**Kick-off: battery-electric spraying drone, 30 L**

The regional plant protection service is tendering for multirotor crop-spraying drones. Its crews treat small, steep or wet plots that tractors can't enter. We plan for 1,000 craft a year at a middle price: bids are scored on price, but also on repair in the field.

What the crews need:

- It carries 30 L of spray liquid (30 kg) and flies 0.13 h with a full tank, just under 8 minutes.
- It sprays up to 7 L/min. The pilot can change the drop size in flight. No more than 2 L stays in the tank when spraying stops.
- With battery and an empty tank it weighs no more than 50 kg, for a two-person lift.
- One person folds it without tools and without parting any cable or hose. Folded, it goes between wheel arches 1,000 mm apart, takes at most 1,100 mm of the pickup's bed, and stands no higher than 900 mm.
- Liquid is poured in from cans, through an opening at least 120 mm clear at its lip.
- The battery is changed by hand and weighs no more than 12 kg. It must suit the service's chargers: 53.2 V nominal, 60.9 V full.
- Spray parts that brush the crop must give way and come back.
- A landing at 1 m/s with a full tank leaves no lasting damage.
- It keeps its own height over the crop, warns of obstacles, and can work before dawn.
- It is hosed down daily: IP55, 0 to 55 °C, and resistant to common crop chemicals.

Please come back with a layout, the loads behind it, a process for the main pieces at this volume, and a plain statement of what falls short.

The designer's answer:

## What 30 L in the air asks for

My budget for the craft with battery is 37 kg, but I size it for 42, so take-off is at 72 kg: 72 × 9.81 = 706 N. Steering in wind needs nearly twice that in thrust. The other governing cases are the arm at full thrust, the 1 m/s landing (½ × 72 × 1² = 36 J) and the folded size.

## Choosing the layout

| Question | Chosen | Alternative | Why it loses |
|---|---|---|---|
| Rotors | four, 1,100 mm | six, 900 mm | Same disc area (3.8 m²), but two more arms, hinges and motors to buy and fold. It could land after a motor failure; four can't. |
| Tank | hangs through the frame | on top of it | The spray discs hang 334 mm under the arms. With 140 mm of ground clearance and a 500 mm tank above, it stands about 1,000 mm high. |
| | | under it | With its foot as high off the ground, it lifts the rails to about 720 mm. Legs that are 405 and 519 mm tall in the chosen layout grow to that, and bend more. |
| Stowing | arms swing beside the body | arms drop down | Arm and pod reach 718 mm; the hinges are only 432 and 546 mm up. |
| Spraying | two spinning discs | fixed nozzles | A nozzle ties drop size to flow; a disc sets it by speed. |

The frame is a ladder of two 25 × 55 × 2 mm rails, 300 mm apart inside. The tank is 416 mm wide above them and narrows to about 208 mm between them. It stands on three load cells, which weigh the liquid.

The battery stands ahead of the tank. About the rotors' middle, 10 kg at 195 mm nearly balances 30 kg of liquid at 56 mm behind.

## Rotor, motor and current

| | Hover, full tank | Full thrust | Available |
|---|---|---|---|
| Thrust per rotor | 177 N | 325 N | – |
| Speed | 2,280 rpm | 3,100 rpm | 80 rpm/V |
| Torque | 9.2 N m | 17 N m | 10.5 lasting, 17 peak |
| Phase current (0.119 N m/A) | 77 A | 143 A | controller 100 lasting, 200 peak |

Thrust and torque are estimates to be tested. Full thrust is 4 × 325 / 706 = 1.8 times take-off weight. Direct drive saves a gearbox. Two 6002 bearings carry each shaft.

Fourteen cells give the chargers' 53.2 V. Hover takes about 193 A, so 0.13 h uses 25 of the pack's 30 Ah.

The blades fold on 8 mm shoulder bolts in a rigid fork. At full speed a blade pulls an estimated 4.4 kN: 4,400 / (2 × 50.3) = 44 MPa in double shear.

## An arm that folds and stays stiff

At full thrust the joint sees 325 × 0.63 = 205 N m. The 45 × 1.5 mm tube has a section modulus of 2,160 mm³, so where it leaves its socket the stress is 325 × 544 / 2,160 = 82 MPa, against a yield of 276. Carbon tube would save about 0.5 kg over four arms, but costs more than a middle price allows.

An 8 mm pin beside the tube is the hinge. Across the joint, a cam lever on a swing bolt draws the faces together. It pulls an estimated 3.6 kN where full thrust asks for 3.1 kN, and passes 12° beyond dead centre. A leaf catch holds it shut. Conical springs keep the pull as parts wear.

The rear arms fold first, then the front ones; all four snap into forks on the rails.

## From tank to drop

Two pumps flank one filter at the sump. Each 44 mm impeller turns at 7,000 rpm: 16.1 m/s at the rim, so ½ρu² = 1.3 bar. Each line has a flow meter beside its pump and a shut-off valve at the head. The discs hang on rods under the rear rotors, and a rubber collar at the top of each rod yields to the crop.

## Materials and processes at 1,000 a year

| Pieces | Material | Process and what it asks |
|---|---|---|
| Rails, cross members, arm and cross tubes, rods | aluminium 6061-T6 | sawn, drilled in jigs; constant sections |
| Skids | 6061-T6 | bent soft, then aged; one 48 mm radius |
| Hinge roots | 6061-T6 | sawn from an extrusion of their plan, milled |
| Leg sockets | 6061-T6 | milled from flat bar |
| Arm sockets, motor bases and bells | 6061-T6 | forged, then machined on working faces |
| Motor mounts and cradles | aluminium A380 | die-cast; draft and even walls |
| Deck, tank and pump brackets | aluminium 5052-H32 | laser-cut, brackets bent |
| Propeller hubs | 6061-T6 | laser-cut, holes made in a jig |
| Pump plates, spray motor housings | 6061-T6 | turned from bar |
| Motor shafts, lock barrels | stainless steel 304 | turned from bar |
| Lock levers | 42CrMo4 | investment-cast, cams milled, hardened |
| Tank | HDPE | rotationally moulded; hollow in one piece, 3 mm wall |
| Cap, strainer | PP | injection-moulded |
| Pump casings, covers, filter | PP-GF30 | injection-moulded |
| Impellers, spray discs | acetal | injection-moulded |
| Blades, pods, tees, battery guides, arm rests | PA6-GF30 | injection-moulded |
| Nose; battery case | ASA; PC-ABS V0 | injection-moulded |
| Feet, rod collars | EPDM | pressed; feet soft, 45 Shore A |
| Flat gaskets | foam | die-cut |

Bought: motors' active parts, speed controllers, bearings, cells, connectors, radars, lamps, valves, meters, load cells and fasteners.

## Cables and hoses through a moving joint

The looms run inside the arm tubes. Each is coiled there with 90 mm of slack; folding draws out at most 67 mm. A soft liner guards it at the joint. The rear looms go forward inside the rails to the nose, and the spray hoses run beside the rails.

## Building and mending it

Frame, deck and landing gear come first, then rail fittings and the leak-tested tank. Arms arrive complete with motors and are pinned on. The nose shuts only after every lead is plugged in. Battery and blades go in last. A skid comes off with four screws at the rails, once its clamps are open; a propeller comes off with four screws, and then each of its blades with one bolt.

## Check against the brief

| Target | Verdict |
|---|---|
| 30 L | to be confirmed by filling the first tank |
| 0.13 h loaded | met by calculation with a new, warm pack, 25 of 30 Ah; an old or cold one has to be worked out from the cells' data, then flown |
| 7 L/min, drop size in flight | to be tested; each meter reads to 6 L/min, disc speed is free |
| 2 L left | about 1 L estimated; to be tested |
| 50 kg empty | met on an estimated 41.7 kg; my own budget of 37 kg is missed |
| Folding by one person, nothing parted | lever shuts with an estimated 170 N, and more once the lock pulls harder; to be tried |
| Folded 1,000 × 1,100 × 900 mm | met: about 815 × 915 × 777 mm |
| 120 mm opening | met: 134 mm inside the strainer's mouth |
| Battery 12 kg, 53.2 V | met: about 10 kg; 14 cells at 3.8 V, or 4.35 V when full (60.9 V) |
| Crop contact | collar yields; to be tested |
| Landing at 1 m/s, full | not shown: level, it has 1 mm in hand; tilted, it isn't worked out |
| Height, obstacles, darkness | radars and two lamps fitted; to be tested |
| IP55, 0 to 55 °C, chemicals | to be tested, once the closed battery's heat at 55 °C is worked out |
| Middle price | not costed |
| Repair in the field | skids and propellers unscrew; changing an arm with its loom is to be timed |

The landing: the front lower bend yields at 464 mm³ × 276 MPa = 128 N m. The foot stands 116 mm behind it, so that takes about 1.1 kN, six times its static share. Absorbing 36 J at four such feet needs some 16 mm of spring travel. The rotors still carry the weight meanwhile: the blow is over in about 0.03 s, before they can slow down. The leg springs like about 270 mm of tube under that full moment, which gives only 128 × 0.116 × 0.27 / 352 N m² = 11 mm. The shorter rear legs fall further behind: with 93 mm to the bend, a foot takes 1.4 kN and needs 13 mm, but some 180 mm of tube give 128 × 0.093 × 0.18 / 352 = 6 mm. Bent skids are cheap and bolt on, but alone they fall 5 and 7 mm short.

So the feet are tall and soft. Each has 34 mm of rubber under the tube, which acts like 36 mm on 930 mm². At an estimated 5 MPa in a quick blow, that adds 1,100 × 36 / (930 × 5) = 9 mm in front and 1,400 × 36 / (930 × 5) = 11 mm behind. Legs and feet together give 20 and 17 mm, and the tube's bends, 34 mm up, stay off the ground. That is thin: landing level, all four sink about 16 mm, which leaves the rear ones 1 mm. On a slope, two front feet alone would need up to 2 × 18 / 1,100 = 33 mm, less what turns the craft. Before release the tilted case must be worked out, and legs or feet given more travel; then a drop test with a full tank, level and tilted, has to confirm it.

Weak spots:

- A motor failure brings the craft down. The flight controller keeps it at most 10 m up, no faster than 7 m/s, and 50 m inside ground cleared of people. It cuts the power of the other three motors within 0.2 s, or they can drive it past that margin. In that time they push an empty craft at up to 3 × 325 / 42 = 23 m/s², which adds 5 m/s. The fall takes √(2 × 10 / 9.81) = 1.4 s. Meanwhile the rotors run down, an estimated 0.027 kg m² each against 17 N m of drag at first, and push as much as 0.4 s more of full thrust would: another 9 m/s. Pushed level, it goes about (7 + 5 + 9) × (0.2 + 1.4) = 34 m. Pushed up at 45°, it gains 10 m/s both ways, stays up (10 + √(10² + 2 × 9.81 × 10)) / 9.81 = 2.8 s and goes about (7 + 10) × (0.2 + 2.8) = 51 m, before wind, slopes and wreckage. So 50 m is too little: the margin must grow, or height and speed come down. Whether the service can clear that much round small plots is still to be asked. A test has to show the 0.2 s and the running down.
- The blade's eye has a mean stress of 4,400 / 206 mm² = 21 MPa, but an estimated 72 MPa beside the bore, which is high for wet nylon. It needs a larger section, worked out from the wet fatigue strength, and then spin and fatigue tests; the hub's fork grows with it.
- The arm lock has only 16% in hand. It must pull harder; how much, a load test with gusts and worn parts has to show, and the lever will then want more than 170 N.
- Folded, the spray discs clear the ground by about 40 mm, within reach of stones; they need a guard, which is still to be drawn.
- An arm rest holds about 50 N, enough for roughly 20° of tilt. For rough tracks, the craft needs four hook-and-loop straps, not in the model yet; one closes round the jaws of each rest, with the tube inside.

The model that follows has neither the larger blade eye and fork nor the stronger arm lock yet; its release waits for both, and for the other changes named above.

design.py (build123d, millimetres) builds the pieces and their assembly, and ends with product, the parts list, where each made piece names the folder of its shop programs. Its other words: bodies: what moves as one, the first standing still; joins: how the copies of a body hold; joints: a tree, each at 0 in the pose drawn; stops: copies that meet at the end of a range; followers: pushed along until they touch; cables: drawn only; order: each copy with the way it comes from, and how far; show: about six seconds of the product at work; limbs: a latch, tab or flap that bends as part of its piece; carries: the load of its use; yearly: how many are made in a year; spec: the ratings, loads, sizes and flows of such a product; drives: what moves each axis; tools: tool points with their payload; balances: it walks, flies, swims or balances. Part 1 of 5:

FILE: design.py
"""Four-rotor crop-spraying drone, 30 L. X forward, Y left, Z up from the underside of the feet."""

import functools
import math
from collections import defaultdict, namedtuple

from build123d import *


ADD, CUT, KEEP = Mode.ADD, Mode.SUBTRACT, Mode.INTERSECT
UP, DOWN, FORE, AFT, LEFT, RIGHT = (0, 0, 1), (0, 0, -1), (1, 0, 0), (-1, 0, 0), (0, 1, 0), (0, -1, 0)
BOTH = (1, -1)
STANDING = (Align.CENTER, Align.CENTER, Align.MIN)
CLEAR = {3: 3.4, 4: 4.5, 5: 5.5, 6: 6.6, 12: 12.5}  # clearance holes by thread
PITCH = {3: 0.5, 4: 0.7, 5: 0.8, 6: 1, 12: 1}
WASHERS = {5: (5.3, 10, 1), 6: (6.4, 12, 1.6)}  # ISO 7089
DRAFT, SHUT_OFF = 1.5, 4  # of moulded walls, and where a mould's halves shut on each other
COVE, SMALL_COVE, RIB_COVE, GROOVE_COVE = 1.3, 1, 0.7, 0.4  # inside corners of mouldings: between walls, between thin ones, at ribs and bosses, in O-ring grooves
PILOT, BIG_PILOT, BOSS_DEPTH = 2.3, 3.3, 17  # for 2.9 and 4.2 thread-forming screws

Bore = namedtuple("Bore", "at along d depth kind", defaults=["drill"])  # kind: drill, tap or ream


# ---------------------------------------------------------------- features that many pieces use

def polar(radius, angle):
    return radius * math.cos(math.radians(angle)), radius * math.sin(math.radians(angle))


def ring_of(diameter, count, start=45):
    return [polar(diameter / 2, start + 360 * k / count) for k in range(count)]


def slope(angle):
    return math.tan(math.radians(angle))


def spot(frame, *point):
    return (frame * Pos(*point)).position


def heading(frame, way):
    return spot(frame, *way) - frame.position


def mirrored(half):
    """A whole outline from its half on the +Y side."""
    return [*half, *[(p[0], -p[1], *p[2:]) for p in reversed(half) if p[1]]]


def rounded_path(points, radii, closed=False):
    """Straights through the points, with a tangent arc at each corner that has a radius."""
    points, stops = [Vector(*p) for p in points], []
    for k, (p, r) in enumerate(zip(points, radii)):
        if not r or not closed and k in (0, len(points) - 1):
            stops.append([p])
            continue
        a, b = (points[k - 1] - p).normalized(), (points[(k + 1) % len(points)] - p).normalized()
        half = math.radians(a.get_angle(b)) / 2
        stops.append([p + a * (r / math.tan(half)), p + (a + b).normalized() * (r / math.sin(half) - r), p + b * (r / math.tan(half))])
    edges = []
    for here, there in zip(stops, stops[1:] + stops[:closed]):
        if len(here) == 3:
            edges.append(Edge.make_three_point_arc(*here))
        if (there[0] - here[-1]).length > 1e-6:
            edges.append(Edge.make_line(here[-1], there[0]))
    return Wire(edges)


def outline(corners, radius=0, on=Plane.XY):
    """A face from corners (x, y) or (x, y, radius of its own)."""
    if sum(p[0] * q[1] - q[0] * p[1] for p, q in zip(corners, [*corners[1:], corners[0]])) < 0:
        corners = corners[::-1]
    return on * Face(rounded_path([c[:2] for c in corners], [c[2] if len(c) > 2 else radius for c in corners], closed=True))


def oblong(x0, x1, y0, y1):
    return [(x0, y0), (x1, y0), (x1, y1), (x0, y1)]


def inset(corners, by):
    """The corners of an outline whose sides are moved inward."""
    sense = math.copysign(1, sum(p[0] * q[1] - q[0] * p[1] for p, q in zip(corners, [*corners[1:], corners[0]])))
    points, moved = [Vector(*c[:2]) for c in corners], []
    for k, p in enumerate(points):
        a, b = (Vector(UP).cross(v.normalized()) * sense for v in (p - points[k - 1], points[(k + 1) % len(points)] - p))
        moved.append(tuple(p + (a + b) * (by / (1 + a.dot(b))))[:2])
    return moved


def pad(corners, z0, z1, radius=0, draft=0, mode=ADD, on=Plane.XY):
    """Extrudes an outline from z0 to z1; with draft it narrows toward z1."""
    if not draft:
        return extrude(outline(corners, radius, on.offset(z0)), z1 - z0, dir=on.z_dir, mode=mode)
    by = abs(z1 - z0) * slope(draft)
    far = inset(corners, by)
    turns = [(Vector(*far[k]) - Vector(*far[k - 1])).cross(Vector(*far[(k + 1) % len(far)]) - Vector(*far[k])).Z for k in range(len(far))]
    sense = sum(p[0] * q[1] - q[0] * p[1] for p, q in zip(far, [*far[1:], far[0]]))
    radii = [c[2] if len(c) > 2 else radius for c in corners]
    far = [(*p, r and max(r - by * math.copysign(1, t * sense), 0.3)) for p, r, t in zip(far, radii, turns)]
    return loft([outline(corners, radius, on.offset(z0)), outline(far, 0, on.offset(z1))], ruled=True, mode=mode)


def spun(profile, mode=ADD, at=Location()):
    """Revolves corners (radius, z) about the Z axis of a place."""
    return add(at * Solid.revolve(outline(profile, on=Plane.XZ), 360, Axis.Z), mode=mode)


def posts(spots, d, z0, z1, draft=0, mode=ADD, at=Location()):
    """Round bosses or cored holes, d across at z0; with draft they narrow toward z1."""
    one = Solid.revolve(outline([(0, z0), (d / 2, z0), (d / 2 - abs(z1 - z0) * slope(draft), z1), (0, z1)], on=Plane.XZ), 360, Axis.Z)
    return add([at * Pos(x, y) * one for x, y in spots], mode=mode)


def pilots(spots, d, z0, z1):
    """Cored holes for thread-forming screws, d across at half depth."""
    posts(spots, d + abs(z1 - z0) * slope(0.6), z0, z1, 0.6, CUT)


def creases(part):
    """The edges at which two faces meet at an angle."""
    normals = defaultdict(list)
    for face in part.faces():
        for edge in face.edges():
            normals[edge].append(face.normal_at(edge @ 0.5))
    return [edge for edge, pair in normals.items() if pair[0].get_angle(pair[-1]) > 10]


def inside_corners(part):
    return [edge for edge in creases(part) if edge.is_interior]


def off_level(edges, z):
    """The edges that don't lie in the level z, such as a shell's rim."""
    return [edge for edge in edges if any(abs((edge @ t).Z - z) > 0.01 for t in (0, 0.5, 1))]


def blunt_pad(corners, z0, z1, radius, draft, level, blend):
    """A pad as a body of its own, with the edge of its end at that level rounded."""
    with BuildPart() as body:
        pad(corners, z0, z1, radius, draft)
        fillet(body.edges().filter_by_position(Axis.Z, level - 0.01, level + 0.01), blend)
    return body.part


def drilled(bores):
    for bore in bores:
        add(Solid.make_cylinder(bore.d / 2, bore.depth, Plane(bore.at, z_dir=bore.along)), mode=CUT)


def tap_drill_depth(d, depth):
    return depth + 2 * PITCH[d]


def blind_tapped(bores):
    drilled([*bores, *(bore._replace(d=bore.d - PITCH[bore.d], depth=tap_drill_depth(bore.d, bore.depth)) for bore in bores)])


def strip(line, thickness, radius):
    """The section of bent sheet about its middle line, radius being the inside one."""
    points = [Vector(*p) for p in line]
    normals = [Vector(UP).cross((q - p).normalized()) for p, q in zip(points, points[1:])]
    sides = []
    for side in BOTH:
        corners = []
        for p, a, b in zip(points, [normals[0], *normals], [*normals, normals[-1]]):
            turn, q = a.cross(b).Z * side, p + (a + b) * (side * thickness / 2 / (1 + a.dot(b)))
            corners.append((q.X, q.Y, 0 if abs(turn) < 1e-9 else radius if turn > 0 else radius + thickness))
        sides += corners[::side]
    return sides


def facets(rows, half_width):
    """Planes round a body from its side view: rows (x, z, inset, width) run clockwise, and the last two size the bevel along the edge that starts there."""
    planes = [(Vector(0, s * half_width, 0), Vector(0, s, 0)) for s in BOTH]
    for row, following in zip(rows, [*rows[1:], rows[0]]):
        normal = Vector(row[1] - following[1], 0, following[0] - row[0]).normalized()
        planes.append((Vector(row[0], 0, row[1]), normal))
        if len(row) > 2:
            planes += [(Vector(row[0], s * (half_width - row[3]), row[1]), (normal * row[3] + Vector(0, s * row[2], 0)).normalized()) for s in BOTH]
    return planes


def pebble(planes, radius, wall=0):
    """The body inside the planes with every edge blended; with wall, the room inside that body."""
    core = Solid.make_box(3000, 3000, 3000, Plane((-1500, -1500, -1500)))
    for point, normal in planes:
        core = core.split(Plane(point - normal * radius, z_dir=normal), keep=Keep.BOTTOM)
    return core.offset_3d([], radius - wall, kind=Kind.ARC)


CENTRE = [(0, 0)]
ALONG_X = Rot(0, 90, 0)

# ---------------------------------------------------------------- sizes: frame

RAIL_SLOPE, RAIL_MIDDLE = 11, (34, 0, 489)
RAIL_W, RAIL_H, RAIL_WALL, RAIL_R = 25, 55, 2, 2.5
RAIL_IN = 150  # centre plane to the inner face
RAIL_Y, RAIL_OUT = RAIL_IN + RAIL_W / 2, RAIL_IN + RAIL_W
NODE = 298  # middle of a rail to each corner's bolt group
PLUG_HALF, PLUG_PLAY, PLUG_VOID = 38, 0.2, (14.5, 35)
RAIL_CAP_T, RAIL_CAP_DEPTH = 2, 5
RAIL_HALF = NODE + PLUG_HALF + RAIL_CAP_DEPTH + 1
ARM_PITCH = 5.5  # the planes of both pairs of arms dip toward the nose
NODE_BOLTS = [(t * 22, z * 13) for t in BOTH for z in BOTH]
CABLE_WAY, RAIL_WAY = 28, 30
CROSS_W, CROSS_H, CROSS_WALL, CROSS_PORT, CROSS_THREAD = 58, 42, 2, 5, 18
CROSS_WAY_Y, DECK_BOLT_Y = 105, 62

RAILS = Pos(RAIL_MIDDLE) * Rot(0, -RAIL_SLOPE, 0)
CORNER = {end: spot(RAILS, end * NODE, 0, 0) for end in BOTH}

# ---------------------------------------------------------------- sizes: arm hinge and lock

ARM_SWEEP = {1: 55, -1: 46}  # front and rear arms, from the fore-and-aft line
FOLD = {1: 121, -1: 132}
ARM_LENGTH, FRONT_ROLL = 630, 7
TUBE_D, TUBE_WALL, TUBE_START, TUBE_SHORT = 45, 1.5, 6, 86
JOINT_AT = (22, 46)  # middle of the joint face, from the bolt group
PIVOT, LINK_PIVOT = (0, 37), (-8, -41)  # from the middle of the joint face
ROOT_HALF, ROOT_GAP, ROOT_FLOOR, ROOT_WALL_TOP, ROOT_ENDS = 30, 20, 10, 52, (-31, 34)
ROOT_POCKET, ROOT_RECESS, ROOT_POCKET_R, ROOT_WAY = (-11.5, 29), -15.5, 8.5, 22
EAR_R, KNUCKLE_R, LUG_R, LUG_HALF, LUG_SLOT = 11, 10.5, 8, 10, 8
PIVOT_D, BUSH_D, BUSH_FLANGE = 8, 10, 1
LINK_D, LINK_LENGTH, LINK_THREAD, LINK_EYE = 6, 70, 60, (14, 7)  # DIN 444 swing bolt
LINK_OPEN, LINK_SWING = 30, {1: 44, -1: 87}
FORK_X, FORK_HALF, FORK_SLOT, FORK_STEP = 24, 15, 7, -34  # the socket's lug
ANVIL_D, ANVIL_H, ANVIL_STEM = 10, 6, (6, 9)  # DIN 6321 rest buttons
CAM_R, CAM_THROW, CAM_PAST = 11.5, 2.2, 12  # shut, the cam stands so many degrees past dead centre
BARREL_D, BARREL_FLAT, LOCK_SPRING, BACK_NUT_GAP = 14, 5, (6.4, 14, 1.8), 0.3
CAM_AT = polar(CAM_THROW, 180 + CAM_PAST)  # from the barrel
BARREL_AT = (FORK_X + ANVIL_H + CAM_R - CAM_AT[0], LINK_PIVOT[1])
SLEEVE_D, SLEEVE_LENGTH, SLEEVE_FLANGE, SLEEVE_WAY, BOND_GAP = 52, 86, 58, 34, 0.15
SLEEVE_BOLT_X, SLEEVE_PAD, SLEEVE_BEADS, SLEEVE_BEAD = 60, 28, (73, 81.5), (5, 1.5)
LINER_BORE, LINER_BACK, COIL_R, COIL_STEP, COIL_STEPS = 28, TUBE_START + 2, 12.5, 16, 29  # the loom's coil, in sixths of a turn
LEVER_HALF, LEVER_SLOT, LEVER_WEB, LEVER_LENGTH = 11.5, 14.6, 2.5, 70
LEVER_WEB_FROM, LEVER_TOE, LEVER_WINDOW = 12, (20.5, 23), (28.4, 42)  # from the barrel
LEVER_BACK, LEVER_OPEN, LEVER_SWING = CAM_R - CAM_AT[1], 90, 105
CATCH_T, CATCH_W, CATCH_R, CATCH_REACH, CATCH_SCREW = 0.5, 8, 2, 23, -7
CATCH_LINE = [(-12, CATCH_T / 2), (-CATCH_T / 2, CATCH_T / 2), (-CATCH_T / 2, CATCH_REACH), (4.8, CATCH_REACH + 1), (0.5, CATCH_REACH + 11)]
CATCH_GAP, CATCH_SEAT, CATCH_PRESSED = 1.2, 63, 9
CATCH_X = BARREL_AT[0] + LEVER_WINDOW[0] + CATCH_GAP
CATCH_Y = BARREL_AT[1] - LEVER_BACK + CATCH_REACH

# ---------------------------------------------------------------- sizes: motor pod (origin where the rotor's axis meets the tube's)

POD_PLAN = mirrored([(88, 42, 36), (46, 83, 36), (-48, 83, 44), (-104, 54, 60), (-156, 50, 20)])
POD_FLOOR, POD_SEAM, POD_TOP, POD_WALL = -46, 13, 35, 2
POD_LEAN, POD_BLEND, COWL_LEAN, COWL_MOUTH = 7, 12, 31, 134
COWL_STEP, POD_COLLAR = (-100, 21), (3, 2)  # where the shoulder drops to a ledge; width and height of the bead round the tube
HOOD, HOOD_TOP, HOOD_WINDOW = (-154, -56, -44, 44), 46, (-138, -77, -27, 27)
POD_SCREWS = [(x, s * y) for x, y in ((61, 58), (-86, 56)) for s in BOTH]
POD_DRAINS, POD_DRAIN_D = [*ring_of(120, 4, 0), (-125, 0)], 5
MOUNT_END, MOUNT_SPLIT, MOUNT_TOP, MOUNT_WALL, MOUNT_CUP, MOUNT_FLANGE = -148, 0.5, 27, 3, 80, 5
CLAMP_SCREWS = [(x, s * 32) for x in (-134, -96) for s in BOTH]
CLAMP_BOSS, CLAMP_SEAT, CLAMP_LAND, CLAMP_RIB = 11, -14.5, 0.1, 2.6
KEY_X, KEY_D, LEAD_X, LEAD_Z, LEAD_D = -115, 5, -77, 18, 16
CRADLE_FLOOR, FOOT_SCREWS, ROD_WAY = POD_FLOOR + POD_WALL, ring_of(48, 4), 21
ESC_BODY, ESC_TOP, ESC_EAR, ESC_SOCKET = (-140, -72, -38, 38), 42, 3, 5
ESC_FINS, ESC_FIN_Z, ESC_FIN_X = (11, 5, 1.6), (36, 49), (-136, -79)  # count, pitch and thickness
LAMP_W, LAMP_H, LENS_DEPTH, LENS_WALL, LAMP_SCREW_Y, BOARD_T = 48, 15, 13, 1.5, 19, 1.6
LAMP_PADS, LAMP_WELL = [(-2.1, -3), (2.1, -3)], 10

# ---------------------------------------------------------------- sizes: lift motor and propeller

MOTOR_D, YOKE_BORE, MAGNET_BORE, STATOR_D, SLOTS, POLES = 130, 126, 121, 120, 36, 42
YOKE_Z, STACK_Z = (37, 74), (42, 68)
BASE_D, BASE_T, TOWER_D, BASE_PILOT, BASE_WAIST = 68, 7, 40, 3, 29
MOTOR_SCREWS = ring_of(56, 4)
SHAFT_D, BEARING_D, BEARING_W, BEARING_SPLIT = 15, 32, 9, 20.4  # 6002
TOWER_FOOT, TOWER_TOP = MOUNT_TOP - BASE_PILOT, 70
BELL_FOOT, BELL_TOP, BELL_WALL, BELL_VENTS, BELL_WINDOWS = TOWER_TOP + 1, 84, 3, 24, 6
SEAT_D, SEAT_Z, SHAFT_HEAD, SHAFT_THREAD = 46, 88, (20, 3), 12
HUB_SCREWS, HUB_T, HUB_PLATE_T, HUB_ACCESS, BLADE_PIVOT = ring_of(32, 4), 8, 4, 10, 36
HUB_PLAN = mirrored([(52, 11, 9), (0, 25, 30), (-52, 11, 9)])
BLADE_ROOT_D, BLADE_ROOT_T, BLADE_WASHER, BLADE_SPRING = 34, 12.7, 0.5, 0.8
BLADE_BOSS_D, BLADE_RIM, BLADE_WEB = 22, 3.2, 5.4
BLADE_BUSH, BLADE_BOLT = (12, 14, 12), 25  # bore, outside and length of the bush; the bolt's shoulder
FORK_GAP = BLADE_ROOT_T + 2 * BLADE_WASHER + BLADE_SPRING
BLADE_Z = SEAT_Z + HUB_T + BLADE_WASHER + BLADE_ROOT_T / 2
# A pair lifts 177 N at 2,280 rpm and 9.2 N m, which is hover with a full tank, and 325 N at 3,100 rpm and 17 N m.
# From the pivot: station, leading edge, chord, thickness, pitch angle, rise.
BLADE_ROWS = [(5, 14, 28, 5.3, 1, 0), (30, 16, 36, 5.9, 6, 0), (62, 23, 60, 6.5, 16, 1), (105, 32, 90, 6.5, 21, 3), (170, 32, 88, 6, 18.5, 5),
              (250, 28, 76, 5.2, 15.5, 8), (330, 23, 63, 4.4, 13, 11), (410, 17, 50, 3.5, 11, 14), (475, 10, 37, 2.7, 10, 16.5), (514, 0, 18, 1.8, 9.5, 18)]
BLADE_EDGE, BLADE_SWING = 0.9, (-105, 132)

# ---------------------------------------------------------------- sizes: landing gear

LEG_D, LEG_WALL, LEG_BEND, LEG_SPLAY = 22, 1.5, 48, 7
LEG_RAKE = {1: 5, -1: -33}  # from the normal of the rails
LEG_OFFSET = {1: 0, -1: -21}  # along the rail from the bolt group
LEG_SCREWS = {1: (-29, 29), -1: (6, 29)}
LEG_TOP, LEG_SOCKET_DEPTH, LEG_BOLT, LEG_KINK = 22, 66, 54, 76  # down the leg
LEG_SOCKET_HALF, LEG_SOCKET_FOOT, LEG_SHOULDER, LEG_COUNTERBORE = 14, 8, 18, 13
LEG_REBATE = (12, 13)  # half width and depth where the hinge root passes
KNEE_Z, SKID_Z, SKID_Y, SKID_ENDS = 137, 45, 212, {1: 440, -1: -380}
HUMP = [(246, SKID_Y, SKID_Z), (154, 178, 108), (-118, 178, 108), (-212, SKID_Y, SKID_Z)]
FEET_X, FOOT_LENGTH, FOOT_HALF, FOOT_SCREW_Z, FOOT_EAR = (324, -287), 36, 15, 17, 5
TEE_Z, TEE_WALL, TEE_HALF, TEE_BRANCH, TEE_GAP = {1: 324, -1: 251}, 3, 30, 48, 0.3
TEE_SCREWS, TEE_BOLT, TEE_BOSS, CROSS_TUBE_SHORT = [(21, 22), (21, -17), (-19, 0)], 36, 14, 14
SADDLE_SCREW, SADDLE_HALF, SADDLE_W, SADDLE_H, SADDLE_GAP = 16.5, 22, 24, 14, 0.5
WORK_LAMP_Z = 264

# ---------------------------------------------------------------- sizes: tank

TANK_WALL, TANK_HALF, TANK_BLEND, TANK_EDGE = 3, 208, 22, 6
TANK_ROWS = [(-262, 478, 48, 86), (-308, 538, 70, 92), (-290, 637, 52, 104), (-163, 702, 42, 112), (-55, 723, 46, 106), (72, 720, 26, 84), (127, 655, 26, 62), (127, 540), (-192, 478, 14, 46)]
NECK = Pos(-126, 0, 755) * Rot(0, -RAIL_SLOPE, 0)
NECK_D, NECK_BORE, NECK_HEIGHT = 165, 138, 80
RING_H, RING_WALL, RING_LIP, CAP_DISH = 32, 3, 3, 4
CAP_STARTS, CAP_LEAD, CAP_TURN, CAP_LUG_SPAN = 3, 36, 36, 20  # a thread of three short starts, free after CAP_TURN degrees
CAP_LUG, CAP_LUG_Z, CAP_PLAY = 3, (-6, -8.8), 0.4  # how far the lugs stand out, and their top and foot where they end
CAP_H, CAP_WALL, CAP_SKIRT, CAP_GRIP, CAP_GRIPS = 26, 3, 2.4, 4, 12
CAP_SEAL, CAP_GASKET = 2, (149, 159, 3)
STRAINER_DEPTH, STRAINER_WALL = 70, 1.6
PUMPS = Pos(108, 0, 240) * Rot(0, -49, 0)  # on the pumps' axis; Z points at the tank's sloping foot
PUMP_FACE = 53
SUMP_Z, SUMP_HALF, THROAT_HALF, SUMP_BLEND = 258, 104, 102, 10
SUMP_FACE = [(p.X, p.Z) for p in (spot(PUMPS, x, 0, PUMP_FACE) for x in (85, (SUMP_Z - spot(PUMPS, 0, 0, PUMP_FACE).Z) / heading(PUMPS, FORE).Z))]
SUMP_ROWS = [(-50, 380), (78, 414), (124, 392), SUMP_FACE[0], (*SUMP_FACE[1], 34, 48), (-42, SUMP_Z), (-70, 322)]
THROAT_ROWS = [(-106, 545), (88, 575), (88, 345), (-50, 345)]
PANELS = [[(-38, 389), (2, 397), (2, 343), (-32, 356)], [(14, 400), (63, 410), (63, 318), (14, 338)],
          [(-46, 430), (2, 439), (2, 413), (-41, 405)], [(14, 442), (63, 452), (63, 426), (14, 416)]]
PANEL_FLOOR, NOTCH_FLOOR = 97.5, 168
SCOOP_ROWS, SCOOP_DEPTH = [(-215, 455), (-130, 562), (5, 455)], 18
CELL_H, CELL_HOLES, CELL_LOAD = 20, 8, 52
INSERT_FLANGE, INSERT_FLANGE_D, INSERT_D = 3, 22, 14  # the tank's spin-welded bosses
FRONT_CELL = (104, 191, 564)
CELLS = [*[Pos(FRONT_CELL[0], s * FRONT_CELL[1], FRONT_CELL[2]) * Rot(0, 0, 180) for s in BOTH], Pos(CORNER[-1]) * Pos(0, 0, CROSS_H / 2)]
NOTCH_TOP, KEEL_Z = (cell.position.Z + CELL_H + INSERT_FLANGE for cell in CELLS[1:])
NOTCH_ROWS = [(35, NOTCH_TOP), (160, NOTCH_TOP), (160, 480), (16, 480)]
HEEL_ROWS, HEEL_HALF = [(-232, 520), (-170, 520), (-170, KEEL_Z), (-232, KEEL_Z)], 30  # stands on the rear load cell
KEEL_ROWS, KEEL_HALF = [(-240, 520), (-40, 540), (-40, 452), (-240, 484)], 70  # drains the tail into the sump
BRACKET_T, BRACKET_FOOT, BRACKET_BOLT_Z, BRACKET_BOLT_X, BRACKET_REACH = 4, 490, 503, 20, 28
BRACKET_HALF, BRACKET_NECK = 44, 19
OUTLET_D, LEVEL_SWITCH_X = 28, -15
LEVEL_STEM, LEVEL_FLOAT = 65, (39, 55)  # above the sump's floor: the float trips while the outlet is still covered

# ---------------------------------------------------------------- sizes: pumps and atomizers (origin on the small motor's face)

SMALL_MOTOR_D, SMALL_MOTOR_H, SMALL_SHAFT, SMALL_FLAT = 37, 30, 6, 2.4
SMALL_SCREWS, SMALL_SHOULDER, SMALL_TIP = ring_of(26, 2, 90), -11, -21
SEAL_D, SEAL_W, SEAL_FLOOR = 16, 7, 9
PUMP_EAR, PUMP_BRACKET_X = 45, (18, 76)
PUMP_INSERTS = [(x, s * 28) for x in (28, 66) for s in BOTH]
CASING_D, CASING_H, CHAMBER_D, INLET_D, INLET_BORE, INLET_LENGTH = 56, 22, 48, 18, 12, 15
NOZZLE_Z, NOZZLE_OFFSET, NOZZLE_LENGTH, NOZZLE_D, HOSE_D = 10, 19, 48, 12, 8
PUMP_D, PUMP_SCREWS, PUMP_PLATE_T, PUMP_COVER_H, PUMP_COVER_T = 74, ring_of(65, 4, 0), 5, 48, 3
IMPELLER_D, VANES, PUMP_LEAD = 44, 6, (14, 0)
BALANCE_HOLES, WEEP_ANGLES, WEEP = (ring_of(15, 3, 30), 2.5), (135, 225), (3, 1.5)
METER_X, METER_SIDE, METER_SCREW, PUSH_IN = 56, 32, 11, {12: 20, 8: 17}  # depth of a push-in port by its tube
FILTER_D, FILTER_BORE, FILTER_FOOT, FILTER_NECK = 34, 28, -30, 22
ROD_D, ROD_WALL, ROD_Z = 26, 1.5, (-96, -235)
FLANGE_D, FLANGE_T, FLANGE_TIP = 62, 4, -90
COLLAR_D, COLLAR_END_D, COLLAR_BORE, COLLAR_Z, COLLAR_BOLTS = 44, 35, 25.2, (-72, -114), (-78, -108)
HEAD_Z, HEAD_TOP, HEAD_BOLT, HEAD_D, HEAD_WALL, HEAD_SLEEVE = -308, -205, -222, 42, 2.5, 15
CAN_D, CAN_BORE, CAN_H, CAN_SCREW_Z, SKIRT_D = 48, 40, 36, 31, 54
DISC_D, DISC_Z, DISC_RIBS = 74, -18, 24
VALVE_X, VALVE_Z = 34, (-200, -270)
FEED_PATH, FEED_D, FEED_WALL, FEED_BEND = [(VALVE_X, 0, VALVE_Z[1] + 10), (VALVE_X, 0, -309), (22, 0, -321)], 6, 0.8, 12

# ---------------------------------------------------------------- sizes: battery (origin in the middle of the case's rim)

BATTERY = Pos(191, 0, 589)
PACK_X, PACK_Y, PACK_DEPTH, PACK_WALL, PACK_R, PACK_DRAFT = 58, 105, 264, 2.5, 8, 0.6
PACK_FLANGE, PACK_LEDGE, PACK_LEDGE_T, PACK_FOOT = 60, 119, 3, (24, 36, 3)
POUCH, POUCHES, MONITOR, MONITOR_TOP = (12, 100, 230), 14, (80, 194, 18), -4
MONITOR_SCREWS = [(0, s * 88) for s in BOTH]
CELL_PAD, CELL_PAD_SET, EDGE_PADS, SWELL_PAD, SWELL_PAD_SET = (80, 160, 6), 4.75, (-85, -180), (220, 92, 10), 8
PACK_SCREWS = [(t * 42, s * 111.5) for t in BOTH for s in BOTH]
LID_STEP, LID_TOP, LID_NOSE, LID_NOSE_HALF, LID_NOSE_TOP = 13, 31, 89, 56, 26
LID_TROUGH, LID_DRAIN_Y, HANDLE_HALF, HANDLE_ROOM, HANDLE_BAR = (-40, 36, -72, 72), 58, 60, 32, (14, 8)
CONNECTOR_X, CONNECTOR_BODY, SOCKET_TOP, SOCKET_FLANGE = 73, (-9, 9, -38, 38), 22, (-13, 13, -50, 50)
SOCKET_SCREWS, PLUG_SCREW, GUIDE_PIN = [(CONNECTOR_X, s * 45) for s in BOTH], 47, (33, 5, 20)  # place, diameter and length of the pins
FLOAT_HOLE, FLOAT_SLEEVE, FLOAT_WASHER, PLUG_LIFT, PLUG_SEAL_T, PLUG_COLLAR = 12, (3.2, 5, 7), (3.2, 15, 1), 2, 3, 10
BUTTON_AT, VENT_AT, HANDLE_X = (30, -88), (30, 88), -2
HANDLE_FEET = [(HANDLE_X, s * HANDLE_HALF) for s in BOTH]
GUIDE_HALF, GUIDE_H, GUIDE_FACE, GUIDE_SLOT, GUIDE_WALL = 22, 139, 106, (11, 8), 3
GUIDE_TOWER, GUIDE_NOTCH = (16, 35, 14), (-83, -62)  # half width, height and depth of the latch's tower; the leads' way
LATCH_D, LATCH_THREAD, LATCH_PIN, LATCH_TRAVEL, LATCH_GAP, LATCH_PLAY = 12, 20, 6, 6, 1.5, 0.3  # index plunger M12 x 1.5
REST_BOLT_X, REST_BOLT_Z, REST_FOOT, REST_HALF, REST_COLLAR = 14, 530, 3, 7, 9
REST_X = {1: BATTERY.position.X, -1: -119}
JAW_T, JAW_PLAY, JAW_BACK, JAW_HOOK, JAW_OPEN = 4.4, 0.7, 11, 4, 6  # the jaws spring apart by JAW_OPEN degrees
REST_BOLTS = [(s * x, z) for x, z in ((REST_BOLT_X, 0), (8, -29)) for s in BOTH]
TIE_AT, TIE_SCREWS, TIE_T = (-190, 20), [(s * 9, 0) for s in BOTH], 3
FENDERS, FENDER_SCREW, FENDER_SIZE = (-121, -12), 17, (20, 54, RAIL_IN - SUMP_HALF - 2)

# ---------------------------------------------------------------- sizes: nose (origin on top of the front cross member)

NOSE = Pos(CORNER[1]) * Pos(0, 0, CROSS_H / 2)
NOSE_PLAN, NOSE_BLEND, NOSE_WALL = mirrored([(196, 78), (84, 146), (-74, 146)]), 18, 2.5
DECK_T, GASKET_T, GASKET_SET, GASKET_W, RIM_HOLE, RIM_STOP = 4, 2, 1.4, 14, 3.8, 7
BELLY_SET, BELLY_GASKET_W, BELLY_LOOP, BELLY_VENT = 1.6, 6, 10, (-10, 50)
BELLY_WAY, BELLY_LOOM_Y, BELLY_LOOM_D = 35, 8, 12
COVER_Z, SHOULDER_Z, CROWN_Z, BELLY_Z = DECK_T + GASKET_SET, 63, 87, -104
BAY_X, BAY_HALF = -44, 60
COVER_SCREWS = [(x, s * y) for x, y in ((189, 45), (50, 139), (-67, 105)) for s in BOTH]
BELLY_SCREWS = [(x, s * y) for x, y in ((189, 20), (68, 139), (-67, 80)) for s in BOTH]
ANTENNAS, ANTENNA_D, ANTENNA_H = [(-7, s * 108) for s in BOTH], 52, 41
DOME_AT, DOME_D, DOME_H = (55, 0), 72, 77
CAMERA_AT, CHIN_Z = (128, 0), -70
DECK_WAYS = [(122, s * 58) for s in BOTH]
# Cased units: middle on the deck, length, width, height (negative underneath)
MODULES = {"Flight controller": ((62, 0), 68, 56, 24), "Radio": ((56, -86), 58, 46, 20), "Positioning receiver": ((142, 0), 40, 70, 16),
           "Spray drive": ((-8, 0), 50, 70, 16), "Avionics supply": ((-28, -96), 36, 40, 18), "Power switch": ((82, 0), 68, 56, -26), "Converter": ((157, 0), 38, 100, -24)}
SWITCH_TERMINALS = [(-6, 18), (-3, -21)]  # in and out
BOARD_AT, BOARD_SIZE, BOARD_HOLES, BOARD_LIFT = (70, 77), (76, 70), [(t * 34, s * 31) for t in BOTH for s in BOTH], 8
BAR_SIZE, BAR_AT, BAR_POSTS, BAR_STUDS = (12, 208, 6), {1: 56, -1: 96}, 48, (-96, -72, -32, 18, 60, 84, -14)
BAR_DROP = {1: 40, -1: 50}  # the minus cables pass 10 under the plus bar
LUG_TURNS = {1: {0: 180, 1: 180, 3: -60, 4: 180, 5: 180}, -1: {0: 180, 1: 180, 2: 0, 3: 180, 4: 180, 5: 180, 6: 0}}  # by pole and stud
MODULE_EAR, MODULE_EAR_T, CONNECTOR_EAR_T, GROMMET_HOLE, POLE_Y, BOARD_R = 5, 2.5, 3, 25, 18, 2
SOCKET_SIZE = (6, 9, 4)
# First pin of each plug on the spray board
BOARD_PLUGS = {"supply": (-25, 29), "left valve": (-12, 29), "right valve": (-1, 29), "left lamp": (10, 29), "right lamp": (21, 29), "link": (32, 14), "level": (32, -9),
               "left flow": (11, -29), "right flow": (22, -29), "rear cell": (-26, -29), "left cell": (-14, -29), "right cell": (-2, -29)}

# ---------------------------------------------------------------- places worked out from the sizes

Arm = namedtuple("Arm", "name end side hand blade_angle")  # hand: 1 turns anticlockwise
ARMS = [Arm("front right", 1, -1, 1, 73), Arm("front left", 1, 1, -1, 56), Arm("rear left", -1, 1, 1, 40), Arm("rear right", -1, -1, -1, 160)]


def node_frame(end, side):
    along = heading(Rot(0, ARM_PITCH, 0), (end, 0, 0))
    return Plane(CORNER[end] + Vector(0, side * RAIL_OUT, 0), along, along.cross(Vector(0, side, 0))).location


def joint_in_root(end):
    return Pos(JOINT_AT) * Rot(0, 0, ARM_SWEEP[end])


def folded_tube(end, x):
    """Where the left arm's axis passes x when it is folded."""
    frame = node_frame(end, 1) * joint_in_root(end) * Pos(PIVOT) * Rot(0, 0, FOLD[end]) * Pos(PIVOT).inverse()
    return spot(frame, (x - frame.position.X) / heading(frame, FORE).X, 0, 0)


REST_CENTRE = tuple(round(v, 1) for v in folded_tube(1, REST_X[1]) - Vector(0, RAIL_OUT - 0.3, REST_BOLT_Z))[1:]
REST_Z = {1: REST_BOLT_Z, -1: round(folded_tube(-1, REST_X[-1]).Z + REST_CENTRE[1], 1)}  # the rear rests hang upside down
REST_SPOTS = {end: [(REST_X[end] + x, REST_Z[end] + end * z) for x, z in REST_BOLTS] for end in BOTH}


def leg_seat(end, side):
    return RAILS * Pos(end * NODE, side * RAIL_Y, -RAIL_H / 2)


def leg_in_socket(end):
    return Pos(LEG_OFFSET[end], 0, 0) * Rot(0, -LEG_RAKE[end], 0)


def leg_at(end, side, z):
    """A place on a leg's axis at that height, with Z up the leg."""
    frame = leg_seat(end, side) * leg_in_socket(end) * Pos(0, 0, -LEG_KINK) * Rot(side * LEG_SPLAY, 0, 0)
    return frame * Pos(0, 0, (z - frame.position.Z) / heading(frame, UP).Z)


def skid_points(side):
    legs = {end: [*(spot(leg_seat(end, side) * leg_in_socket(end), 0, 0, -down) for down in (LEG_TOP, LEG_KINK)), leg_at(end, side, KNEE_Z).position,
                  Vector(SKID_ENDS[end], side * SKID_Y, SKID_Z)] for end in BOTH}
    return [*legs[1], *(Vector(x, side * y, z) for x, y, z in HUMP), *reversed(legs[-1])]


def bolt_group(angle):
    """The corner bolts as (x, z) in a piece that lies at that angle to the arms' plane."""
    return [(p.X, p.Z) for p in (spot(Rot(0, angle, 0), t, 0, z) for t, z in NODE_BOLTS)]


# ---------------------------------------------------------------- tank

TANK_INSERTS = [*[cell * Pos(CELL_LOAD, 0, CELL_H + INSERT_FLANGE) for cell in CELLS], *[PUMPS * Pos(x, y, PUMP_FACE) for x, y in PUMP_INSERTS]]
TANK_PORTS = [(PUMPS * Pos(0, 0, PUMP_FACE), OUTLET_D), (Pos(LEVEL_SWITCH_X, 0, SUMP_Z), OUTLET_D), (NECK * Pos(0, 0, -RING_LIP) * Rot(180, 0, 0), NECK_BORE)]
TANK_HOLES = [Bore(spot(at, 0, 0, -1), heading(at, UP), d, TANK_WALL + 2) for at, d in [*[(at, INSERT_D) for at in TANK_INSERTS], *TANK_PORTS]]


@functools.cache
def tank_body(wall):
    r, lip = NECK_D / 2 - RING_WALL - wall, -RING_LIP - wall
    neck = [(0, wall - NECK_HEIGHT), (r, wall - NECK_HEIGHT), (r, lip, TANK_EDGE - wall), (0, lip)]
    with BuildPart() as body:
        add(pebble(facets(TANK_ROWS, TANK_HALF), TANK_BLEND, wall))
        for s in BOTH:  # a hand grip in each flank, and a notch for the load cell
            for rows, floor in ((SCOOP_ROWS, TANK_HALF - SCOOP_DEPTH), (NOTCH_ROWS, NOTCH_FLOOR)):
                add(Pos(0, s * (floor + 50), 0) * pebble(facets(rows, 50), TANK_EDGE, -wall), mode=CUT)
                fillet(body.edges(Select.NEW), TANK_EDGE - wall)
        spun(neck, at=NECK)
        fillet(body.edges(Select.NEW), 4 + wall)
        for rows, half, radius, root in ((KEEL_ROWS, KEEL_HALF, SUMP_BLEND, 4), (HEEL_ROWS, HEEL_HALF, SUMP_BLEND, 4), (THROAT_ROWS, THROAT_HALF, SUMP_BLEND + 4, 6), (SUMP_ROWS, SUMP_HALF, SUMP_BLEND, 4)):
            add(pebble(facets(rows, half), radius, wall))
            fillet(body.edges(Select.NEW), root + wall)
        add([Pos(0, s * (PANEL_FLOOR + 20), 0) * pebble(facets(rows, 20), 8, -wall) for rows in PANELS for s in BOTH], mode=CUT)
        fillet(body.edges(Select.NEW), TANK_EDGE - wall)
    return body.part


def make_tank():
    with BuildPart() as tank:
        add(tank_body(0))
        add(tank_body(TANK_WALL), mode=CUT)
        drilled(TANK_HOLES)
    return tank.part


CAP_BORE = NECK_D / 2 + CAP_LUG + CAP_PLAY


def at_each_start(solid):
    return [Rot(0, 0, 360 * k / CAP_STARTS) * solid for k in range(CAP_STARTS)]


def sector(profile, start, span):
    return Rot(0, 0, start) * Solid.revolve(outline(profile, on=Plane.XZ), span, Axis.Z)


def thread_flank(height):
    """A band above (+) or below (-) the helical face on which the lugs of ring and cap bear."""
    lead_on, r = 5, NECK_D / 2
    z = CAP_LUG_Z[0] - CAP_LEAD * lead_on / 360
    path = Edge.make_helix(CAP_LEAD, CAP_LEAD * (CAP_TURN + 2 * lead_on) / 360, r, (0, 0, z))
    return Rot(0, 0, -lead_on) * Solid.sweep(outline(oblong(r - 3, CAP_BORE + 3, z, z + height), on=Plane.XZ), path, is_frenet=True)


def make_filler_ring():
    """Spin-welded over the tank's neck, it gives the cap a true seat, and three helical lugs that each end in a stop"""
    r, bore = NECK_D / 2, NECK_D / 2 - RING_WALL
    lug = [(r - 1, 0), (r + CAP_LUG, 0), (r + CAP_LUG - 0.1, CAP_LUG_Z[1]), (r - 1, CAP_LUG_Z[1])]
    with BuildPart() as ring:
        spun([(NECK_BORE / 2, 0), (r, 0), (r - 0.3, -RING_H), (bore + 0.27, -RING_H), (bore, -RING_LIP, 4), (NECK_BORE / 2 + 0.1, -RING_LIP)])
        add(at_each_start(sector(lug, 0, CAP_TURN) - thread_flank(-10)))
        for k in range(CAP_STARTS):
            pad(oblong(r - 1, r + CAP_LUG - 0.2, -4, 0.1), 0, CAP_LUG_Z[1], 0, 0.95, on=Plane(Rot(0, 0, 360 * k / CAP_STARTS)))
    return ring.part


def cap_windows():
    """The mould forms the cap's lugs through these, outside the seal. The inner side and both ends lean, since the cavity shuts on the core there."""
    r, foot, top = NECK_D / 2 + CAP_PLAY, CAP_LUG_Z[1], CAP_SEAL + CAP_WALL + 1
    profile = [(r, foot), (CAP_BORE + 0.1, foot), (CAP_BORE + 0.3, top), (r - (top - foot) * slope(SHUT_OFF), top)]
    window = sector(profile, -2, CAP_LUG_SPAN + 4)
    for angle, inward in ((0, 1), (CAP_LUG_SPAN, -1)):
        window = window.split(Plane(Pos(0, 0, foot) * Rot(0, 0, angle) * Rot(inward * (SHUT_OFF - 90), 0, 0)))
    return at_each_start(window - thread_flank(-10))


def make_tank_cap():
    """Origin on the filler's lip. The dish in the middle takes the breather."""
    r, top, seal = CAP_BORE, CAP_SEAL + CAP_WALL, CAP_GASKET[1] / 2 - 0.05
    lug = [(r - CAP_LUG + 0.1, CAP_LUG_Z[1]), (r + 1, CAP_LUG_Z[1]), (r + 1, 0), (r - CAP_LUG, 0)]
    with BuildPart() as cap:
        spun([(CLEAR[12] / 2, top - CAP_DISH), (16, top - CAP_DISH), (22, top), (r + CAP_SKIRT, top, 2), (r + CAP_SKIRT + 0.4, top - CAP_H), (r + 0.25, top - CAP_H), (r, CAP_SEAL),
              (seal + 1.8, CAP_SEAL), (seal + 1.6, 0.5), (seal, 0.5), (seal, CAP_SEAL), (23, CAP_SEAL), (17, CAP_SEAL - CAP_DISH), (CLEAR[12] / 2, CAP_SEAL - CAP_DISH)])
        for k in range(CAP_GRIPS):
            pad(oblong(r + 0.5, r + CAP_GRIP, -9, 9), top - CAP_H, top - 4, 1, 1, on=Plane(Rot(0, 0, 360 * k / CAP_GRIPS)))
        add(at_each_start(sector(lug, 0, CAP_LUG_SPAN)))
        add(cap_windows(), mode=CUT)
    return cap.part


# ---------------------------------------------------------------- motor pod

def pod_plan(wall):
    """The pod's outline at the seam, less a wall; its waist is hollow, so that radius grows."""
    return [(*p, c[2] + (wall if c[2] == max(k[2] for k in POD_PLAN) else -wall)) for p, c in zip(inset(POD_PLAN, wall), POD_PLAN)]


@functools.cache
def pod_body(wall):
    with BuildPart() as body:
        pad(pod_plan(wall), POD_SEAM, POD_FLOOR + wall, draft=POD_LEAN)
        fillet(body.edges().group_by(Axis.Z)[0], POD_BLEND - wall)
    return body.part


def tube_way(more=0):
    r = TUBE_D / 2 + 0.5 + more
    with BuildPart() as way:
        pad([(-r - 1, POD_SEAM + 1), (-r + 0.5, -r, r - 0.5), (r - 0.5, -r, r - 0.5), (r + 1, POD_SEAM + 1)], -170, -130, on=Plane.YZ)
    return way.part


def make_pod_shell():
    with BuildPart() as shell:
        posts(POD_SCREWS, 6, POD_SEAM, POD_FLOOR, -0.5)
        add(pod_body(POD_WALL / 2), mode=KEEP)
        add(pod_body(0) + (pod_body(-POD_COLLAR[1]) & tube_way(POD_COLLAR[0])) - pod_body(POD_WALL))
        pilots(POD_SCREWS, PILOT, POD_SEAM, POD_SEAM - 11)
        add(tube_way(), mode=CUT)
        posts(FOOT_SCREWS, CLEAR[4], POD_FLOOR, CRADLE_FLOOR, mode=CUT)
        posts(CENTRE, GROMMET_HOLE + 6, POD_FLOOR, CRADLE_FLOOR, mode=CUT)  # hose way on the rotor's axis
        posts(POD_DRAINS, POD_DRAIN_D, POD_FLOOR, CRADLE_FLOOR, mode=CUT)
    return shell.part


def cowl_shoulder(wall):
    with BuildPart() as shoulder:
        pad(pod_plan(wall * 1.15), POD_SEAM, POD_TOP - wall, draft=COWL_LEAN)
        ledge, riser = COWL_STEP[1] - wall, COWL_STEP[0] + wall
        pad([(-200, ledge), (riser, ledge, SMALL_COVE + wall), (riser + (HOOD_TOP - ledge) * slope(10), HOOD_TOP), (-200, HOOD_TOP)], -100, 100, mode=CUT, on=Plane.XZ)
        fillet(off_level(creases(shoulder.part), POD_SEAM), SMALL_COVE + POD_WALL - wall)
    return shoulder.part


@functools.cache
def cowl_body(wall):
    with BuildPart() as body:
        pad(inset(oblong(*HOOD), wall), POD_SEAM, HOOD_TOP - wall, 14 - wall, 3)
        posts(CENTRE, COWL_MOUTH + 1 + 2 * wall, POD_SEAM, HOOD_TOP, -DRAFT, CUT)
        fillet(off_level(creases(body.part), POD_SEAM), SMALL_COVE + POD_WALL - wall)
        add(cowl_shoulder(wall))
        if not wall:
            fillet(body.edges(Select.NEW), SMALL_COVE)
        posts(POD_SCREWS, 7 + 1.8 * wall, POD_SEAM + (0 if wall else POD_WALL), HOOD_TOP, -2, CUT)  # screw wells
        fillet(off_level(body.edges(Select.NEW), POD_SEAM) if wall else inside_corners(body.part), RIB_COVE)
    return body.part


def make_pod_cowl():
    with BuildPart() as cowl:
        add(cowl_body(0))
        add(cowl_body(POD_WALL), mode=CUT)
        posts(CENTRE, COWL_MOUTH - 2, POD_SEAM, HOOD_TOP, -DRAFT, CUT)
        pad([(s * (LAMP_W / 2 + w), z) for s, w, z in ((1, 1.5, POD_SEAM - 1), (1, 0.5, ESC_TOP + 0.5), (-1, 0.5, ESC_TOP + 0.5), (-1, 1.5, POD_SEAM - 1))], -160, -145, mode=CUT, on=Plane.YZ)
        pad(oblong(*HOOD_WINDOW), HOOD_TOP + 1, HOOD_TOP - POD_WALL - 1, 1.5, 3, CUT)  # the controller's fins stand through it, in the propeller's wash
        posts(POD_SCREWS, CLEAR[3], POD_SEAM, POD_SEAM + POD_WALL, mode=CUT)
    return cowl.part


def lens_dome(wall):
    half, top = LAMP_SCREW_Y - 3.5, LENS_DEPTH - wall
    return blunt_pad(inset(oblong(-half, half, -LAMP_H / 2 + 0.2, LAMP_H / 2 - 0.2), wall), 0, top, 3 - wall, 2, top, RIB_COVE + LENS_WALL - wall)


def make_lamp_lens():
    """Z points away from the lamp board."""
    with BuildPart() as lens:
        pad(oblong(-LAMP_W, LAMP_W, -LAMP_H, LAMP_H), 0, 2)
        add(lens_dome(0))
        fillet(lens.edges(Select.NEW), RIB_COVE)
        pad(oblong(-LAMP_W / 2, LAMP_W / 2, -LAMP_H / 2, LAMP_H / 2), 0, LENS_DEPTH + 1, 2, DRAFT, KEEP)
        add(lens_dome(LENS_WALL), mode=CUT)
        posts([(s * LAMP_SCREW_Y, 0) for s in BOTH], CLEAR[3], 0, 2, mode=CUT)
    return lens.part


def blade_chord(row, hand, share):
    """A point on the chord, from the leading edge (0) to the trailing edge (1)."""
    x, lead, chord, _, pitch, rise = row
    y = lead - share * chord
    return Vector(x, hand * y, rise + y * slope(pitch))


def blade_section(row, hand):
    x, thickness, edge = row[0], row[3], max(BLADE_EDGE, 5 - row[0] / 20)  # the trailing edge thickens into the shank
    shares = [(k / 8) ** 2 for k in range(9)]
    depth = [(thickness - 0.6 * edge) * 2.6 * math.sqrt(u) * (1 - u) for u in shares]
    back = 0.5 + min(x / 400, 0.25)  # share of the thickness above the chord
    upper = [blade_chord(row, hand, u) + Vector(0, 0, back * t + edge / 2 * math.sqrt(u)) for u, t in zip(shares, depth)]
    lower = [blade_chord(row, hand, u) - Vector(0, 0, (1 - back) * t + edge / 2 * math.sqrt(u)) for u, t in zip(shares, depth)]
    points = [*reversed(upper), *lower[1:]]
    return Face(Wire([Edge.make_spline(points, parameters=list(range(len(points)))), Edge.make_line(points[-1], points[0])]))


def blade(hand):
    r, half = BLADE_ROOT_D / 2, BLADE_ROOT_T / 2
    boss, rim, web = BLADE_BOSS_D / 2, r - BLADE_RIM, BLADE_WEB / 2
    with BuildPart() as part:
        loft([blade_section(row, hand) for row in BLADE_ROWS])
        spun([(0, -half), (r - 0.6, -half), (r, 0, 45), (r - 0.6, half), (0, half)], at=Rot(0, 0, 180))
        for s in BOTH:  # the eye carries the blade's whole pull, so a narrow groove in each face cores it only to the blade's own thickness
            spun([(boss, s * half), (rim, s * half), (rim - 0.1, s * web, 0.8), (boss + 0.1, s * web, 0.8)], CUT)
        posts(CENTRE, BLADE_BUSH[1], -half, half, mode=CUT)
    return part.part


def make_anticlockwise_blade():
    return blade(1)


def make_clockwise_blade():
    with BuildPart() as part:
        add(blade(1))
        mirror(about=Plane.XZ, mode=Mode.REPLACE)
    return part.part


# ---------------------------------------------------------------- nose

def nose_walls(way, lean):
    """Planes along the nose's outline, which lean in as they leave the deck; the rear one is nearly upright."""
    planes = []
    for p, q in zip(NOSE_PLAN, [*NOSE_PLAN[1:], NOSE_PLAN[0]]):
        out = Vector(q[1] - p[1], p[0] - q[0], 0).normalized()
        planes.append((Vector(*p, COVER_Z * (way > 0)), (out + Vector(0, 0, way * slope(2 if out.X < -0.5 else lean + 10 * out.X))).normalized()))
    return [*planes, (Vector(0, 0, -way * 60), Vector(0, 0, -way))]


def leaning(point, *normal):
    return Vector(point), Vector(*normal).normalized()


@functools.cache
def cover_body(wall):
    shoulders = [*nose_walls(1, 5), leaning((0, 0, SHOULDER_Z), *UP), leaning((95, 0, SHOULDER_Z), 0.36, 0, 1), *[leaning((60, s * 118, SHOULDER_Z), 0.3, s * 0.6, 1) for s in BOTH]]
    crown = [leaning((0, 0, CROWN_Z), *UP), leaning((102, 0, CROWN_Z), 0.7, 0, 1), leaning((-20, 0, CROWN_Z), -1, 0, 0.3), leaning((0, 0, 12), *DOWN), leaning((176, 0, 30), 1, 0, 0.2),
             *[leaning((40, s * 54, CROWN_Z), 0.08, s, 0.7) for s in BOTH]]
    with BuildPart() as body:
        add(pebble(shoulders, NOSE_BLEND, wall))
        add(pebble(crown, NOSE_BLEND - 4, wall))
        fillet(body.edges(Select.NEW), COVE + wall)
        split(bisect_by=Plane.XY.offset(COVER_Z))
        pad(inset(oblong(-120, BAY_X, -BAY_HALF, BAY_HALF), -wall), 0, CROWN_Z, 8 + wall, -2, CUT)  # bay for the battery's plug
        fillet(off_level(creases(body.part), COVER_Z), COVE + NOSE_WALL - wall)
        add([screw_notch(x, y, wall, 0 if wall else COVER_Z + NOSE_WALL, CROWN_Z) for x, y in COVER_SCREWS], mode=CUT)
        if wall:
            fillet(off_level(creases(body.part), COVER_Z), COVE)
    return body.part


def screw_notch(x, y, wall, floor, top):
    """A recess round a rim screw, open to the outside."""
    dx, dy = (0, math.copysign(20, y)) if abs(y) > 130 else (math.copysign(20, x), 0)
    area = inset(oblong(min(x, x + dx) - 5.5, max(x, x + dx) + 5.5, min(y, y + dy) - 5.5, max(y, y + dy) + 5.5), -wall)
    return blunt_pad(area, floor, top, 5 + wall, -2, floor, COVE)

def make_nose_cover():
    with BuildPart() as cover:
        add(cover_body(0))
        add(cover_body(NOSE_WALL), mode=CUT)
        posts(COVER_SCREWS, RIM_STOP, COVER_Z, DECK_T, DRAFT)  # stops that set the gasket's squeeze
        posts(COVER_SCREWS, RIM_HOLE, DECK_T, COVER_Z + NOSE_WALL, mode=CUT)
        posts([*ANTENNAS, DOME_AT], CLEAR[12], SHOULDER_Z - 10, CROWN_Z, mode=CUT)
    return cover.part


@functools.cache
def belly_body(wall):
    chin = [*nose_walls(-1, 6), leaning((0, 0, CHIN_Z), *DOWN), leaning((156, 0, CHIN_Z), 1, 0, -1)]
    keel = [leaning((0, 0, BELLY_Z), *DOWN), leaning((62, 0, BELLY_Z), 0.8, 0, -1), leaning((-40, 0, BELLY_Z), -1, 0, -0.3), leaning((0, 0, -40), *UP),
            *[leaning((x, s * y, BELLY_Z), out, s * across, -0.35) for x, y, out, across in ((0, 112, 0, 1), (70, 108, 0.52, 0.85)) for s in BOTH]]
    with BuildPart() as body:
        add(pebble(chin, NOSE_BLEND, wall))
        add(pebble(keel, NOSE_BLEND - 4, wall))
        fillet(body.edges(Select.NEW), COVE + wall)
        split(bisect_by=Plane.XY.offset(-BELLY_SET), keep=Keep.BOTTOM)
        add([screw_notch(x, y, wall, 1 if wall else -BELLY_SET - NOSE_WALL, BELLY_Z) for x, y in BELLY_SCREWS], mode=CUT)
        if wall:
            fillet(off_level(creases(body.part), -BELLY_SET), COVE)
    return body.part


def cross_notch(gap):
    """Round the cross member; its flanks wedge the gasket as the belly goes up."""
    half = CROSS_W / 2 + gap
    return [(-half - 1.5, 0), (-half, -CROSS_H - gap, 3 + gap), (half, -CROSS_H - gap, 3 + gap), (half + 1.5, 0)]


def make_nose_belly():
    with BuildPart() as belly:
        add(belly_body(0))
        add(belly_body(NOSE_WALL), mode=CUT)
        pad(cross_notch(BELLY_SET), -RAIL_IN, RAIL_IN, mode=CUT, on=Plane.XZ)
        posts(BELLY_SCREWS, RIM_STOP, -BELLY_SET, 0, DRAFT)  # stops that set the gasket's squeeze
        posts(BELLY_SCREWS, RIM_HOLE, 0, -BELLY_SET - NOSE_WALL, mode=CUT)
        posts([CAMERA_AT], CLEAR[12], CHIN_Z + 5, CHIN_Z - 1, mode=CUT)
        for at, d in (((0, 0), BELLY_WAY), (BELLY_VENT, CLEAR[12])):  # leads to the tank and legs, and the vent
            posts([at], d, BELLY_Z + 5, BELLY_Z - 1, mode=CUT)
    return belly.part


def cross_member_room():
    with BuildPart() as room:
        pad(oblong(-CROSS_W / 2, CROSS_W / 2, -CROSS_H, 0.6), -RAIL_IN, RAIL_IN, 3, on=Plane.XZ)
    return room.part


def gasket_loops():
    """They narrow downward, so that the mould shuts on a slope."""
    edge = NOSE_PLAN[1][1]
    with BuildPart() as loops:
        for s in BOTH:
            pad(oblong(-CROSS_W, CROSS_W, s * (edge - BELLY_LOOP), s * edge), 0, -CROSS_H - 2 * GASKET_T, draft=3)
        pad(cross_notch(GASKET_T), -RAIL_IN, RAIL_IN, mode=KEEP, on=Plane.XZ)
    return loops.part


def make_belly_gasket():
    """One ring, with a loop under the cross member on each side"""
    with BuildPart() as gasket:
        with BuildSketch():
            add(outline(NOSE_PLAN, NOSE_BLEND))
            add(outline(inset(NOSE_PLAN, BELLY_GASKET_W), NOSE_BLEND - BELLY_GASKET_W), mode=CUT)
            with Locations(BELLY_SCREWS):
                Circle(RIM_STOP / 2 + 3)
                Circle(RIM_STOP / 2 + 0.1, mode=CUT)
        extrude(amount=-GASKET_T)
        add(gasket_loops())
        add(cross_member_room(), mode=CUT)
    return gasket.part


# ---------------------------------------------------------------- battery

@functools.cache
def case_room():
    floor = PACK_WALL - PACK_DEPTH
    return blunt_pad(inset(oblong(-PACK_X, PACK_X, -PACK_Y, PACK_Y), PACK_WALL), 0, floor, PACK_R - PACK_WALL, PACK_DRAFT, floor, COVE)


def pack_rim():
    """The outline of the case's flange, with the shelf that carries the socket."""
    return mirrored([(LID_NOSE, LID_NOSE_HALF, 6), (PACK_FLANGE, LID_NOSE_HALF, 0), (PACK_FLANGE, PACK_LEDGE, PACK_R), (-PACK_FLANGE, PACK_LEDGE, PACK_R)])


def socket_window():
    return [(CONNECTOR_X + x, y, 3.2) for x, y in inset(oblong(*CONNECTOR_BODY), -0.2)]


def make_battery_case():
    with BuildPart() as case:
        pad(oblong(-PACK_X, PACK_X, -PACK_Y, PACK_Y), 0, -PACK_DEPTH, PACK_R, PACK_DRAFT)
        fillet(case.edges().group_by(Axis.Z)[0], 3)
        pad(pack_rim(), 0, -PACK_LEDGE_T, draft=DRAFT)
        for t, s in ((t, s) for t in BOTH for s in BOTH):  # a hollow foot under each corner
            foot = oblong(t * (PACK_X - 7), t * (PACK_X - 7 - PACK_FOOT[0]), s * (PACK_Y - 7), s * (PACK_Y - 7 - PACK_FOOT[1]))
            pad(foot, -PACK_DEPTH, -PACK_DEPTH - PACK_FOOT[2], 4, DRAFT)
            pad(inset(foot, PACK_WALL), -PACK_DEPTH - PACK_FOOT[2], -PACK_DEPTH, 1.5, DRAFT, CUT)
        for t in BOTH:  # runners that ride in the guides
            x = t * (GUIDE_SLOT[0] - 2.5)
            pad(oblong(x - 1.8, x + 1.8, -PACK_Y - 7, PACK_Y + 7), -1, -GUIDE_H, draft=0.55)
        fillet(inside_corners(case.part), SMALL_COVE)  # no larger than the gap to the guides
        add(case_room(), mode=CUT)
        pad(socket_window(), 0, -PACK_LEDGE_T, mode=CUT)
        posts(PACK_SCREWS + SOCKET_SCREWS, CLEAR[3], 0, -PACK_LEDGE_T, mode=CUT)
    return case.part


def lid_trough(wall):
    """Room for the hand, drained to the rear."""
    with BuildPart() as trough:
        for area, radius in ((LID_TROUGH, 6), *(((-2 * PACK_X, 0, s * LID_DRAIN_Y - 3, s * LID_DRAIN_Y + 3), 2) for s in BOTH)):
            pad(inset(oblong(*area), -wall), PACK_WALL - wall, LID_TOP + 1, radius + wall, -2)
        if not wall:
            fillet(trough.edges().group_by(Axis.Z)[0], COVE)
    return trough.part
